Subject: Filter basket for our benchtop centrifuge

Hello,

Our laboratory customers want to filter crystals out of liquids in our benchtop centrifuge, one batch at a time. For this we need a perforated basket, lined with filter cloth, that spins on the machine's upright shaft. We expect to need 150 a year.

It should take 500 ml of slurry at up to 1.2 g/ml, and give at least 7,000 g at the wall at 10,000 rpm, our top speed. It must be safe at that speed with the cloth fully blocked. The machine starts in 9 s and stops in 12 s, turning anticlockwise seen from above. We feed from above while it spins, so please leave a clear opening of at least 75 mm. Slurry must not get round the cloth.

After each batch the user takes out cloth and cake in one piece. The cloth is 1 mm thick, and we sew it to your size. Balance grade G2.5 must return at every refit, and it must not be possible to close the basket wrongly. Empty and ready to run, it should weigh no more than 2.5 kg.

The shaft has a cone of 40 degrees included, 18 mm long and 12 mm across at its upper end. An M8 right-hand threaded tip ends 13.5 mm above the cone. A 5 x 30 mm cross pin has its axis 9 mm below the cone's upper end. Users have a 13 mm socket for fixing the basket. The chamber leaves a space 180 mm across, from 15 mm below the cone's large end to 65 mm above it.

It works at -20 to 90 °C, is washed with water or 70% ethanol, and is autoclaved at 121 °C.

A precision machine shop will make it. Its countersinks are all 90 degrees, and it has no supply of duplex stainless steel.

Kind regards

**Design reasoning**

## What the spin asks for

At 10,000 rpm (1,047 rad/s), 7,000 g needs a radius of 63 mm. I take a 140 mm bore: 1,047² × 0.070 / 9.81 = 7,825 g. A 130 mm bore also passes on g, but with the cloth in it holds 500 ml only if the opening shrinks towards 75 mm and the basket grows taller as well.

The worst load is a blocked cloth. The liquid then stands as a ring with its free surface at about 45 mm radius:

- Wall pressure: ½ × 1,200 × 1,047² × (0.070² − 0.045²) ≈ 1.9 MPa.
- Lift on whatever closes the top: π/4 × 1,200 × 1,047² × (0.070² − 0.045²)² ≈ 8.5 kN.

G2.5 at this speed allows 2.4 g mm per kg, so 5.2 g mm for a 2.17 kg basket. This governs the closure as much as strength does.

## Getting the cake out, and the top back on centre

| Choice | Option | Result |
|---|---|---|
| Top | Lip in one with the shell | No joint, but a 140 mm cake cannot pass an 85 mm opening whole |
| | **Removable ring lid** | Leaves a straight, open bore |
| Fastening | One large thread | Its stopping angle shifts with wear, and the balance with it |
| | **Four M4 screws** | Fixed angle, small tool |
| Centring | Plain spigot, 0.04 mm play | 0.02 mm × 630 g = 12.6 g mm: too much |
| | **Short cone, 15° a side** | No play, if toleranced to seat just before the rim face |
| Body | Rolled and welded perforated sheet | A weld seam would carry the hoop load, and its heat distorts the bore |
| | **Turned from solid** | No seam and no welding heat |

## The perforated shell

The wall is 4 mm thick. Pressure gives 1.9 × 70 / 4 = 33 MPa of hoop stress, and the shell's own spin gives 7,800 × 75.4² = 44 MPa. Rows are staggered, so a lengthwise cut meets a 2.5 mm hole every 11 mm. That raises the mean from 77 MPa to about 100. A hole's edge sees at least three times the plain stress, so 230 MPa or more; I allow for 270.

Annealed 316 yields at about that level, and duplex is not to be had. I choose 17-4PH aged to H1075, with 860 MPa yield. The hole edges then stay under a third of yield.

There are nine rows of 80 holes, an open area of 3,500 mm². Each hole opens to 4 mm outside, which removes the burr on that side. With a 90° countersink, the flare is only 0.75 mm deep.

## A lid that dams, stiffens and holds the cloth

The 85 mm opening limits how far in the liquid can stand. The ring behind it holds about 565 ml, or 540 ml with the cloth in place.

The lid is 2.5 mm thick at the opening and 4 mm at the edge. A plug reaches 9 mm into the bore, so the section is 13 mm deep where it resists the lift. Its tapered nose leaves a gap to the wall that closes from 1.5 to 0.7 mm and pinches the 1 mm cloth. A shoulder above the nose stops the hem, which makes the cloth 55 mm tall.

An O-ring of 1.5 mm cord sits round the plug, squeezed by 0.25 mm (17%). It keeps slurry from the screw threads. Because it seals radially, it stays tight if the lid lifts slightly between screws.

## Four screws and one pin

Greased and tightened to 2 N m, each M4 screw clamps with 2 / (0.2 × 0.004) = 2.5 kN. Four give 10 kN against 8.5 kN of lift, but the factor of 0.2 is assumed, and its scatter can use up that margin. The 154 mm flange leaves 1.5 mm of metal on each side of the threads, below the centring cone; M5 would leave 1 mm. Outside the screw circle the rim face falls away by 0.2 mm, so the lid has no heel to pry against.

A 5 mm pin stands 5° off the midpoint between two screws. It will not pass through the 4.5 mm screw holes. A lid turned by a quarter stands 4 mm high on it and cannot seat. The screws reach only 4 mm below the lid, so they cannot start while it is level; if it tilts, the two far ones can, and hold it askew. The gap at the pin shows this but does not prevent it. A blind hole opposite offsets the hollows round the pin.

With the pin at the midpoint, a lid put on upside down would fit over it with all four screw holes in line. Off the midpoint, such a lid has its pin hole 10° from the pin when the screw holes line up. That is 73.5 × 0.175 = 12.8 mm, so it stands on the pin as a turned lid does. Put over the pin instead, it has its screw holes 12.8 mm off the threads. Swinging it round the pin brings one hole at most into line, with the lid 50 mm off centre, and the chamber has no room for that.

## Holding on to the shaft

The hub is a cone that spreads the feed outwards, with the shaft's taper cut into it from below. Its top is level with the shaft's tip. A closed cap nut therefore reaches down into the hub on a threaded sleeve and engages 10 mm of thread.

At 6 N m the nut pulls with about 3.8 kN. With friction of 0.1, the taper holds about 8 N m. Even if all 2.8 kg of basket and slurry sat at the 80 mm edge, starting would take only 2.8 × 0.08² × 1,047 / 9 = 2.1 N m. The machine's direction tightens the nut on starting. Stopping in 12 s takes 1.6 N m the other way, which the taper also holds. The cone cannot stick below a friction of tan 20° = 0.36.

A slot 12 mm deep clears the cross pin. If the basket stands on the pin instead, it is 11.5 mm too high, and the nut cannot reach the thread.

## Making 150 a year

| Piece | Material | Process | What that asks |
|---|---|---|---|
| Rotor basket | 17-4PH | Turned from a bar slug, trough opened on the mill, wall drilled on five axes, electropolished | Rounded inside corners, tool room between cone and wall, one stock drill size for the wall |
| Ring lid | 17-4PH | Laser-cut ring, turned on both sides, drilled and reamed | Seat, cone and groove cut in one chucking |
| Cap nut | 17-4PH | Turned, tapped blind, flats milled | Drilling deeper than the thread, flats ending above the collar |
| Locating pin | 17-4PH | Turned | A lead-in on the shank |
| O-ring 136 × 1.5 | EPDM | Bought | Standard size |
| Lid screws M4 × 8 (4), A4-100 | 316 stainless | Bought | Standard size |

At this volume neither a casting pattern nor a press tool is justified, although most of the slug becomes chips.

## Putting it together

1. Press the pin into the flange.
2. Stretch the O-ring on to the lid, and press the lid home over the pin.
3. Tighten the screws crosswise.
4. Set the nut in the hub and fix the basket on a test shaft.
5. Balance in two planes and spin-test in a containment.

## Check against the brief

| Target | Verdict |
|---|---|
| 7,000 g | Met: 7,825 g |
| 500 ml | Met: about 540 ml with cloth |
| Opening 75 mm | Met: 85 mm |
| 2.5 kg | Met: 2.17 kg |
| Chamber space | Met: 160 mm across, from 12 mm below the cone's large end to 59 mm above |
| Shaft, pin, socket | Met: taper, slot, M8 and 13 mm flats fit |
| Safe with blocked cloth | Shell worked above; bending of floor, flange and lid still to be worked out, then whole basket to be spin-tested |
| Nothing round the cloth | To be tested |
| Cake out whole | Straight bore; to be tested |
| Cannot be closed wrongly | Missed: a turned lid cannot seat, but two screws can hold it askew. More pins must keep it level; they are not in the model yet. One put on upside down either stands on the pin likewise or has its screw holes 12.8 mm off the threads. Its plug then plainly stands up |
| G2.5 at each refit | To be tested: the lid must return within 0.008 mm, and the nut's play takes a share too. So does the cloth: 0.08 g of uneven seam uses up all 5.2 g mm, so its seams must be evened out |
| Temperature and washing | Materials suit; autoclave with the lid off, to be tested |

Weak spots:

- The screws work above a third of their yield once preload and bending are counted. Spares must be class 100; I suggest renewing screws and O-ring every 1,000 batches.
- Filled to the lip with the cloth blocked, the lift is 9.9 kN, almost the whole clamp force. The 500 ml charge must be measured. This stays open: a higher torque must be worked out, and its clamp force measured, before release. Beyond the clamp force the screws still hold the lid: at class 100's 800 MPa they yield at 4 × 8.8 mm² × 800 = 28 kN.
- 17-4PH pits in bleach and strong chlorides. I must still ask the customer which liquids will be filtered.
- The O-ring makes the lid stiff to pull, an estimated 85 N wetted and more when dry. The lid overhangs the flange by 3 mm for the fingers.
- Lid, screws and basket are balanced as a set. Lids cannot be swapped, and new screws call for a fresh balance check.
- Holes are straight for most of their depth, so fines that pass the cloth could lodge there.

design.py (build123d, millimetres) builds the pieces and their assembly, and ends with product, the parts list, where each made piece names the folder of its shop programs. Its other words: bodies: what moves as one, the first standing still; joins: how the copies of a body hold; joints: a tree, each at 0 in the pose drawn; after: joints that move first; holds_by: the pair that keeps a setting, or hand, or load; stops: copies that meet at the end of a range; order: each copy with the way it comes from, and how far; show: about six seconds of the product at work; stands: false if it is held, hung or bolted down; mounted: what a wall, door or bench holds; comes_out: pulls right out; spins: how it spins; hosted: borne by the machine named in part_of; part_of: the larger machine; yearly: how many are made in a year; spec: the ratings, loads, sizes and flows of such a product.

FILE: design.py
"""Perforated 500 ml basket of a benchtop filtration centrifuge."""
from math import radians, tan

from build123d import *
from build123d import SkipClean


# Full at top speed, the wall bears 100 MPa between its holes and 270 at their edges: under a third of this grade's 860.
# It is not for bleach or strong chlorides.
STEEL = "stainless steel 17-4PH"
EDGE = 0.4
FINE_EDGE, LEAD_IN = 0.2, 0.6
DRILL_POINT = tan(radians(20)) / 2  # length of a 140 degree point, in diameters

# Shell and floor
BORE_D = 140
WALL_T = 4
SHELL_D = BORE_D + 2 * WALL_T
RIM_Z = 64
FLOOR_T = 3
CORNER_R = 2

# Staggered perforation, widening outward
HOLE_D = 2.5
HOLE_MOUTH_D = 4
HOLE_MOUTH_ANGLE = 90
HOLES_A_ROW = 80
ROWS = 9
ROW_PITCH = 5.5
FIRST_ROW_Z = 8

# Rim flange. Its face falls away outside the screw circle, so that the lid has no heel to pry the screws over.
FLANGE_D, FLANGE_H = 154, 7
FLANGE_FOOT_Z = 55
RIM_FALL = 0.2
# A short cone in the mouth leads the O-ring in and centres the lid; cone and rim face close together
REGISTER_D, REGISTER_SLOPE = 140.8, tan(radians(15))

# Ring lid, dished underneath; a deep plug stiffens it against the load's lift
LID_D, LID_T = 160, 4
OPENING_D, OPENING_T, OPENING_EDGE_R = 85, 2.5, 1
PLUG_D, PLUG_H = BORE_D - 0.2, 9
DISH_D, DISH_MOUTH_D, DISH_R = 112, 130, 4
# The plug's tapered nose wedges the hem of a 1 mm liner against the wall, and its shoulder holds the liner down
NOSE_D, NOSE_ROOT_D, NOSE_H = 137, 138.6, 3

# O-ring 136 x 1.5, stretched onto the plug: squeezed 17% in the bore, it fills 71% of its groove
CORD_D = 1.5
GROOVE_D, GROOVE_W, GROOVE_Z = 137.5, 2, -3.5

# Hub cone, hollow underneath
HUB_Z = 43.5
HUB_TOP_D = 21
CONE_SLOPE = tan(radians(30))
HUB_FOOT_D = HUB_TOP_D + 2 * (HUB_Z - FLOOR_T) * CONE_SLOPE
HOLLOW_D = 58
HOLLOW_H = 12
HOLLOW_TOP_D = HOLLOW_D - 2 * HOLLOW_H * CONE_SLOPE

# Seat for the machine's shaft: a 40 degree cone, too steep to stick, and a slot for an ISO 2338 5 x 30 cross pin.
# The slot is deeper than the nut's travel: a basket that stands on the pin can't be screwed down.
HUB_BORE_D = 12
TAPER, TAPER_L = 2 * tan(radians(20)), 18
TAPER_D = HUB_BORE_D + TAPER * TAPER_L
SLOT_L, SLOT_W, SLOT_H, SLOT_RAMP = 34, 5.5, 12, 1.5

# Lid screws ISO 14580 M4x8, recess ISO 10664 size 20; undone for each batch. Greased, 2 N m preloads each
# with 2.5 kN, which locks it and which the load's lift hardly raises.
SCREWS = 4
SCREW_CIRCLE_D = 147
SCREW_D, SCREW_PITCH = 4, 0.7
SCREW_L = 8
HEAD_D, HEAD_H, HEAD_R = 7, 3.1, 0.6
LOBE_OUT_D, LOBE_IN_D, LOBE_R, RECESS_H = 3.95, 2.85, 0.8, 1.6
SCREW_CLEAR_D, SCREW_MOUTH_D = 4.5, 4.8
SCREW_CORE_D, SCREW_TAP_H, SCREW_DRILL_H = 3.3, 6.1, 7.2

# Shouldered locating pin, flush with the lid. Its head is too wide for a screw hole, and holds a wrongly turned lid
# up by as much as the screws project. It stands 5 degrees off the midpoint between two screws, so that a lid put on
# upside down can't be screwed down either.
PIN_D, PIN_CHAMFER = 5, 0.8
PIN_ANGLE = -40
PIN_CLEAR_D, PIN_MOUTH_D = 5.2, 5.4
PIN_ENTRY_D = 5.8
PIN_SEAT_D, PIN_SEAT_H = 3, 5
SHANK_D, SHANK_L = PIN_SEAT_D + 0.02, 4.5
PIN_CORE_D, PIN_DRILL_H = 2.8, 5.6
BALANCE_H = 3.2  # a hole opposite the pin offsets the hollows round it

# Cap nut; its collar continues the cone and shuts the hub bore, metal on metal
NUT_H = 10
NUT_D = 14
NUT_FLATS = 13  # for an ISO 272 socket
FLATS_H = 6.2
NUT_ROOT_R = 0.6
COLLAR_H = 3
COLLAR_LAND = 0.3
COLLAR_D = HUB_TOP_D - 2 * COLLAR_LAND * CONE_SLOPE
COLLAR_TOP_D = HUB_TOP_D - 2 * COLLAR_H * CONE_SLOPE
SLEEVE_D, SLEEVE_L = HUB_BORE_D - 0.2, 10
SHAFT_D, SHAFT_PITCH = 8, 1.25  # ISO 261 M8 tip of the machine's shaft
NUT_CORE_D, NUT_MOUTH_D, NUT_TAP_H, NUT_DRILL_H = 6.8, 8.6, 12, 16

LID_TOP_Z = RIM_Z + LID_T
ROW_PLACES = [Location((0, 0, FIRST_ROW_Z + row * ROW_PITCH), row % 2 * 180 / HOLES_A_ROW) for row in range(ROWS)]
HOLE_PLACES = [place * Rot(Y=90) for place in PolarLocations(SHELL_D / 2, HOLES_A_ROW)]  # z points outward
SCREW_SPOTS = [place.position for place in PolarLocations(SCREW_CIRCLE_D / 2, SCREWS)]
PIN_SPOT = Vector(SCREW_CIRCLE_D / 2, 0).rotate(Axis.Z, PIN_ANGLE)


def register_z(d):
    """Where the centring cone has this diameter, from the rim face."""
    return (d - REGISTER_D) / 2 / REGISTER_SLOPE


def corners(sketch, *points):
    """The sketch's vertices at the given (radius, height) points."""
    return [sketch.vertices().sort_by_distance(point)[0] for point in points]


def drilled_hole(d, depth):
    """The room that a 140 degree drill leaves under z = 0."""
    with BuildPart() as room:
        with BuildSketch(Plane.XZ):
            Polygon((0, 0), (0, -depth - d * DRILL_POINT), (d / 2, -depth), (d / 2, 0), align=None)
        revolve()
    return room.part


def perforated_band():
    """The shell over the height of one row of countersunk holes."""
    slope, through = tan(radians(HOLE_MOUTH_ANGLE / 2)), WALL_T + EDGE
    with BuildPart() as hole:
        with BuildSketch(Plane.XZ):
            Polygon((0, -through), (HOLE_D / 2, -through), (HOLE_D / 2, (HOLE_D - HOLE_MOUTH_D) / 2 / slope),
                    (HOLE_MOUTH_D / 2 + EDGE * slope, EDGE), (0, EDGE), align=None)
        revolve()
    with BuildPart() as band:
        Cylinder(SHELL_D / 2, ROW_PITCH)
        Hole(BORE_D / 2)
        with Locations(*HOLE_PLACES):
            add(hole.part, mode=Mode.SUBTRACT)
    return band.part


def make_rotor_basket():
    band = perforated_band()
    screw_core = drilled_hole(SCREW_CORE_D, SCREW_DRILL_H)
    pin_core = drilled_hole(PIN_CORE_D, PIN_DRILL_H)
    balance_hole = drilled_hole(PIN_CORE_D, BALANCE_H)
    foot, rim, mouth = (SHELL_D / 2, 0), (FLANGE_D / 2, RIM_Z - RIM_FALL), (REGISTER_D / 2, RIM_Z)
    wall_root, hub_root = (BORE_D / 2, FLOOR_T), (HUB_FOOT_D / 2, FLOOR_T)
    hub_mouth, taper_mouth = (HUB_BORE_D / 2, HUB_Z), (TAPER_D / 2, HOLLOW_H)
    hollow_root = (HOLLOW_TOP_D / 2, HOLLOW_H)
    with BuildPart() as basket:
        with BuildSketch(Plane.XZ) as section:
            Polygon((HOLLOW_D / 2, 0), foot, (SHELL_D / 2, FLANGE_FOOT_Z), (FLANGE_D / 2, RIM_Z - FLANGE_H),
                    rim, (SCREW_CIRCLE_D / 2, RIM_Z), mouth, (BORE_D / 2, RIM_Z + register_z(BORE_D)),
                    wall_root, hub_root, (HUB_TOP_D / 2, HUB_Z), hub_mouth,
                    (HUB_BORE_D / 2, HOLLOW_H + TAPER_L), taper_mouth, hollow_root, align=None)
            fillet(corners(section, wall_root, hub_root, hollow_root), CORNER_R)
            fillet(corners(section, mouth), EDGE)
            chamfer(corners(section, taper_mouth, hub_mouth), LEAD_IN)
            chamfer(corners(section, foot, rim), EDGE)
        revolve()
        with BuildSketch(Plane.XY.offset(HOLLOW_H)):
            SlotOverall(SLOT_L, SLOT_W)
        extrude(amount=SLOT_H, mode=Mode.SUBTRACT)
        with BuildSketch(Plane.XY.offset(HOLLOW_H)):
            SlotOverall(SLOT_L + 2 * SLOT_RAMP, SLOT_W + 2 * SLOT_RAMP)
        extrude(amount=SLOT_W / 2, taper=45, mode=Mode.SUBTRACT)
        with Locations((0, 0, RIM_Z)):
            with Locations(*SCREW_SPOTS):
                add(screw_core, mode=Mode.SUBTRACT)
                CounterSinkHole(SCREW_D / 2, SCREW_D / 2 + FINE_EDGE, SCREW_TAP_H, 90)
            with Locations(PIN_SPOT):
                add(pin_core, mode=Mode.SUBTRACT)
                CounterSinkHole(PIN_SEAT_D / 2, PIN_SEAT_D / 2 + EDGE, PIN_SEAT_H, 90)
            with Locations(-PIN_SPOT):
                add(balance_hole, mode=Mode.SUBTRACT)
                CounterSinkHole(PIN_CORE_D / 2, PIN_SEAT_D / 2 + EDGE, BALANCE_H, 90)
        with BuildSketch(Plane.XY.offset(FIRST_ROW_Z - ROW_PITCH / 2)):
            Circle(SHELL_D / 2)
            Circle(BORE_D / 2, mode=Mode.SUBTRACT)
        extrude(amount=ROWS * ROW_PITCH, mode=Mode.SUBTRACT)
        with Locations(*ROW_PLACES), SkipClean():
            add(band, clean=False)
    return basket.part


def make_ring_lid():
    seat_root, rim_foot, rim_top = (REGISTER_D / 2, 0), (LID_D / 2, 0), (LID_D / 2, LID_T)
    lip_top, lip_foot = (OPENING_D / 2, LID_T), (OPENING_D / 2, LID_T - OPENING_T)
    dish_root, nose = (DISH_D / 2, LID_T - OPENING_T), (NOSE_D / 2, -PLUG_H)
    groove_edges = [(PLUG_D / 2, GROOVE_Z + side * GROOVE_W / 2) for side in (-1, 1)]
    with BuildPart() as lid:
        with BuildSketch(Plane.XZ) as section:
            Polygon(seat_root, rim_foot, rim_top, lip_top, lip_foot, dish_root, (DISH_MOUTH_D / 2, -PLUG_H), nose,
                    (NOSE_ROOT_D / 2, NOSE_H - PLUG_H), (PLUG_D / 2, NOSE_H - PLUG_H),
                    (PLUG_D / 2, register_z(PLUG_D)), align=None)
            with Locations((GROOVE_D / 2, GROOVE_Z)):
                Rectangle(CORD_D, GROOVE_W, align=(Align.MIN, Align.CENTER), mode=Mode.SUBTRACT)
            fillet(corners(section, seat_root), FINE_EDGE)
            fillet(corners(section, dish_root), DISH_R)
            fillet(corners(section, lip_top), OPENING_EDGE_R)
            fillet(corners(section, nose), EDGE)
            chamfer(corners(section, rim_foot, rim_top, lip_foot), EDGE)
            chamfer(corners(section, *groove_edges), FINE_EDGE)
        revolve()
        with Locations(*SCREW_SPOTS), Locations(Pos(Z=LID_T), Rot(X=180)):
            CounterSinkHole(SCREW_CLEAR_D / 2, SCREW_MOUTH_D / 2, LID_T, 90)
        for face, mouth_d in (Pos(Z=LID_T), PIN_MOUTH_D), (Rot(X=180), PIN_ENTRY_D):
            with Locations(Pos(PIN_SPOT) * face):
                CounterSinkHole(PIN_CLEAR_D / 2, mouth_d / 2, LID_T, 90)
    return lid.part


def make_o_ring():
    with BuildPart() as ring:
        Torus((GROOVE_D + CORD_D) / 2, CORD_D / 2)
    return ring.part


def make_cap_nut():
    core = drilled_hole(NUT_CORE_D, NUT_DRILL_H)
    tip, root, crown = (SLEEVE_D / 2, -SLEEVE_L), (NUT_D / 2, COLLAR_H), (NUT_D / 2, NUT_H)
    with BuildPart() as nut:
        with BuildSketch(Plane.XZ) as section:
            Polygon((0, -SLEEVE_L), tip, (SLEEVE_D / 2, 0), (COLLAR_D / 2, 0), (COLLAR_D / 2, COLLAR_LAND),
                    (COLLAR_TOP_D / 2, COLLAR_H), root, crown, (0, NUT_H), align=None)
            fillet(corners(section, root), NUT_ROOT_R)
            chamfer(corners(section, tip, crown), EDGE)
        revolve()
        with BuildSketch(Plane.XY.offset(NUT_H)):
            Circle(NUT_D)
            RegularPolygon(NUT_FLATS / 2, 6, major_radius=False, mode=Mode.SUBTRACT)
        extrude(amount=-FLATS_H, mode=Mode.SUBTRACT)
        with Locations(Plane.YX.offset(SLEEVE_L)):
            add(core, mode=Mode.SUBTRACT)
            CounterSinkHole(SHAFT_D / 2, NUT_MOUTH_D / 2, NUT_TAP_H, 90)
    return nut.part


def make_lid_screw():
    with BuildPart() as screw:
        with BuildSketch(Plane.XZ) as section:
            tip, crown = (SCREW_D / 2, -SCREW_L), (HEAD_D / 2, HEAD_H)
            Polygon((0, -SCREW_L), tip, (SCREW_D / 2, 0), (HEAD_D / 2, 0), crown, (0, HEAD_H), align=None)
            fillet(corners(section, crown), HEAD_R)
            chamfer(corners(section, tip), EDGE)
        revolve()
        with BuildSketch(Plane.XY.offset(HEAD_H)) as recess:
            Circle(LOBE_OUT_D / 2)
            with PolarLocations(LOBE_IN_D / 2 + LOBE_R, 6):
                Circle(LOBE_R, mode=Mode.SUBTRACT)
            fillet(recess.vertices(), LOBE_R / 3)
        extrude(amount=-RECESS_H, mode=Mode.SUBTRACT)
    return screw.part


def make_locating_pin():
    crown = (PIN_D / 2, LID_T)
    with BuildPart() as pin:
        with BuildSketch(Plane.XZ) as section:
            Polygon((0, -SHANK_L), (SHANK_D / 2 - FINE_EDGE, -SHANK_L), (SHANK_D / 2, LEAD_IN - SHANK_L),
                    (SHANK_D / 2, 0), (PIN_D / 2, 0), crown, (0, LID_T), align=None)
            chamfer(corners(section, crown), PIN_CHAMFER)
        revolve()
    return pin.part


if __name__ == "__main__":
    lid_screw = make_lid_screw()
    assembly = Compound(children=[
        Location() * make_rotor_basket(),  # Rotor basket-1
        Location((0, 0, RIM_Z)) * make_ring_lid(),  # Ring lid-1
        Location((0, 0, RIM_Z + GROOVE_Z)) * make_o_ring(),  # O-ring-1
        Location((0, 0, HUB_Z)) * make_cap_nut(),  # Cap nut-1
        Location((PIN_SPOT.X, PIN_SPOT.Y, RIM_Z)) * make_locating_pin(),  # Locating pin-1
        *[Location((spot.X, spot.Y, LID_TOP_Z)) * lid_screw for spot in SCREW_SPOTS],  # Lid screw
    ])

UP = [0, 0, 1]
SCREW_COPIES = {f"screw {n}": f"Lid screw-{n}" for n in range(1, SCREWS + 1)}
SCREW_OUT = 8 * 360
NUT_OFF = 8 * 360
LID_LIFT = 30
SEAL_IN, SEAL_OUT = register_z(BORE_D) - GROOVE_Z, -GROOVE_Z  # lifts at which the O-ring leaves the bore and the cone
LID_WEIGHT, WEIGHT, CAKE_WEIGHT, SEAL_DRAG = 6.2, 21.3, 6, 80  # N
ON_SCREW = {"joint": "screw 1", "grip": "Lid screw-1", "hold": "Rotor basket-1", "source": "worked",
            "at": [(SCREW_CIRCLE_D + HEAD_D) / 2, 0, LID_TOP_Z + HEAD_H / 2],
            "by": [["Lid screw-1", "Ring lid-1"], ["Lid screw-1", "Rotor basket-1"]]}
ON_LID = {"joint": "lid", "grip": "Ring lid-1", "hold": "Rotor basket-1", "source": "worked",
          "at": [LID_D / 2, 0, RIM_Z + LID_T / 2], "by": [["O-ring-1", "Rotor basket-1"]]}
ON_LINER = {"mate": "filter liner", "hold": "Rotor basket-1", "source": "worked",
            "at": [BORE_D / 2, 0, RIM_Z], "by": ["cloth rubbing on the wall"]}
ON_NUT = {"joint": "nut", "grip": "Cap nut-1", "hold": "Rotor basket-1", "source": "worked",
          "at": [0, -NUT_FLATS / 2, HUB_Z + NUT_H - FLATS_H / 2],
          "by": [["Cap nut-1", "Rotor basket-1"], "greased thread and cone of the machine's shaft"]}
ON_SHELL = {"mate": "drive shaft", "grip": "Rotor basket-1", "source": "worked",
            "at": [SHELL_D / 2, 0, FLANGE_FOOT_Z], "by": ["grease"]}

product = {
    "name": "Perforated centrifuge basket, 500 ml",
    "yearly": 150,
    "part_of": "benchtop filtration centrifuge",
    "stands": False,  # clamped on the machine's shaft in use; off it, it stands on its floor
    "mounted": ["Rotor basket-1"],  # on the machine's shaft, which turns
    "pieces": {
        "Rotor basket": {"folder": "rotor_basket", "material": STEEL, "finish": "stainless steel"},
        "Ring lid": {"folder": "ring_lid", "material": STEEL, "finish": "stainless steel"},
        "Cap nut": {"folder": "cap_nut", "material": STEEL, "finish": "stainless steel"},
        "Locating pin": {"folder": "locating_pin", "material": STEEL, "finish": "stainless steel"},
        "O-ring": {"bought": "O-ring 136x1.5 EPDM 60 Shore A", "material": "rubber EPDM", "finish": "black rubber"},
        "Lid screw": {"bought": "hexalobular cheese head screw ISO 14580 M4x8 A4-100",
                      "material": "stainless steel 316", "finish": "stainless steel",
                      "threads": [{"male": True, "d": SCREW_D, "pitch": SCREW_PITCH,
                                   "from": [0, 0, 0], "to": [0, 0, -SCREW_L]}]},
    },
    "bodies": {"basket": ["Rotor basket-1", "Locating pin-1"], "lid": ["Ring lid-1", "O-ring-1"],
               "nut": ["Cap nut-1"], **{name: [copy] for name, copy in SCREW_COPIES.items()}},
    "joins": [["Locating pin-1", "Rotor basket-1", "press"]],
    "joints": [
        # The thread is on the machine's shaft; off the machine the nut only rests in the hub
        {"name": "nut", "type": "screw", "on": "basket", "moves": "nut", "at": [0, 0, HUB_Z], "axis": UP,
         "pitch": SHAFT_PITCH, "range": [0, NUT_OFF], "hosted": True, "comes_out": True},
        *[{"name": name, "type": "screw", "on": "basket", "moves": name, "at": [spot.X, spot.Y, RIM_Z], "axis": UP,
           "pitch": SCREW_PITCH, "range": [0, SCREW_OUT], "comes_out": True}
          for name, spot in zip(SCREW_COPIES, SCREW_SPOTS)],
        # The undone screws are picked out before the lid is lifted off
        {"name": "lid", "type": "slide", "on": "basket", "moves": "lid", "at": [0, 0, RIM_Z], "axis": UP,
         "range": [0, LID_LIFT], "comes_out": True, "holds_by": "hand", "after": dict.fromkeys(SCREW_COPIES, SCREW_OUT)},
    ],
    # It runs anticlockwise from above, so that starting tightens the nut.
    "spins": {"axis": UP, "at": [0, 0, 0]},
    "stops": [
        {"joint": "nut", "at": 0, "between": ["Cap nut-1", "Rotor basket-1"]},
        {"joint": "lid", "at": 0, "between": ["Ring lid-1", "Rotor basket-1"]},
        *[{"joint": name, "at": 0, "between": [copy, "Ring lid-1"]} for name, copy in SCREW_COPIES.items()],
    ],
    "order": [
        {"put": ["Rotor basket-1"]},
        {"put": ["Locating pin-1"], "from": UP, "travel": 10},
        {"group": "sealed lid", "steps": [{"put": ["Ring lid-1"]},
                                          {"put": ["O-ring-1"], "from": [0, 0, -1], "travel": 10}]},
        {"put": ["@sealed lid"], "from": UP, "travel": 15},
        {"put": list(SCREW_COPIES.values()), "from": UP, "travel": 15},
        {"put": ["Cap nut-1"], "from": UP, "travel": 45},
    ],
    "show": [
        {"move": {"spin": 1080}, "seconds": 3.5, "steady": True},
        {"move": {"nut": NUT_OFF, **dict.fromkeys(SCREW_COPIES, SCREW_OUT)}, "seconds": 2},
        {"move": {"lid": SEAL_OUT + 2}, "seconds": 1},
    ],
    "spec": {
        "size": [LID_D, LID_D, LID_TOP_Z + HEAD_H], "grams": 2170,
        "rpm": 10000, "rcf": 7825, "range_c": [-20, 121],
        "wetted": ["Rotor basket-1", "Ring lid-1", "O-ring-1", "Cap nut-1"],
        "meets": ["water", "ethanol", "autoclave"],
        "mates": [["Cap nut-1", "M8"]],
        "loads": [
            {"joint": "nut", "newton_metres": 8},
            {"in": "Rotor basket-1", "bar": 19},  # 500 ml at 1.2 g/ml: nearly so much at the wall, less inward
            {"on": "Ring lid-1", "newtons": 8500, "way": UP},  # that pressure, spread round the plug
        ],
        "flows": [{"of": "water", "in": [OPENING_D / 3, 0, RIM_Z], "out": [SHELL_D / 2 - 1, 0, FIRST_ROW_Z], "bore": 2}],
        "acts": [
            {"act": "lid screw out", **ON_SCREW, "from": 0, "to": SCREW_OUT,
             "curve": [[0, 1500], [25, 15], [SCREW_OUT, 5]]},
            {"act": "ring lid off", **ON_LID, "from": 0, "to": LID_LIFT,
             "curve": [[0, LID_WEIGHT + SEAL_DRAG], [SEAL_IN, LID_WEIGHT + SEAL_DRAG],
                       [SEAL_OUT, LID_WEIGHT], [LID_LIFT, LID_WEIGHT]]},
            {"act": "draw out liner and cake", **ON_LINER, "from": 0, "to": RIM_Z - FLOOR_T,
             "curve": [[0, CAKE_WEIGHT + 10], [RIM_Z - FLOOR_T, CAKE_WEIGHT]]},
            {"act": "lay in the liner", **ON_LINER, "from": 0, "to": RIM_Z - FLOOR_T,
             "curve": [[0, 0], [RIM_Z - FLOOR_T, 1]]},
            {"act": "ring lid on", **ON_LID, "from": LID_LIFT, "to": 0,
             "curve": [[LID_LIFT, -LID_WEIGHT], [SEAL_OUT, -LID_WEIGHT],
                       [SEAL_IN, SEAL_DRAG - LID_WEIGHT], [0, SEAL_DRAG - LID_WEIGHT]]},
            {"act": "lid screw in", **ON_SCREW, "from": SCREW_OUT, "to": 0,
             "curve": [[SCREW_OUT, 5], [25, 15], [0, 2000]]},
            {"act": "lower onto the shaft", **ON_SHELL, "from": 30, "to": 0, "curve": [[30, -WEIGHT], [0, -WEIGHT]]},
            {"act": "rotor fix", **ON_NUT, "from": NUT_OFF, "to": 0, "curve": [[NUT_OFF, 20], [45, 40], [0, 6000]]},
            {"act": "rotor release", **ON_NUT, "from": 0, "to": NUT_OFF, "curve": [[0, 4500], [45, 40], [NUT_OFF, 20]]},
            {"act": "lift", **ON_SHELL, "from": 0, "to": 30, "curve": [[0, WEIGHT + 5], [1, WEIGHT], [30, WEIGHT]]},
        ],
    },
}
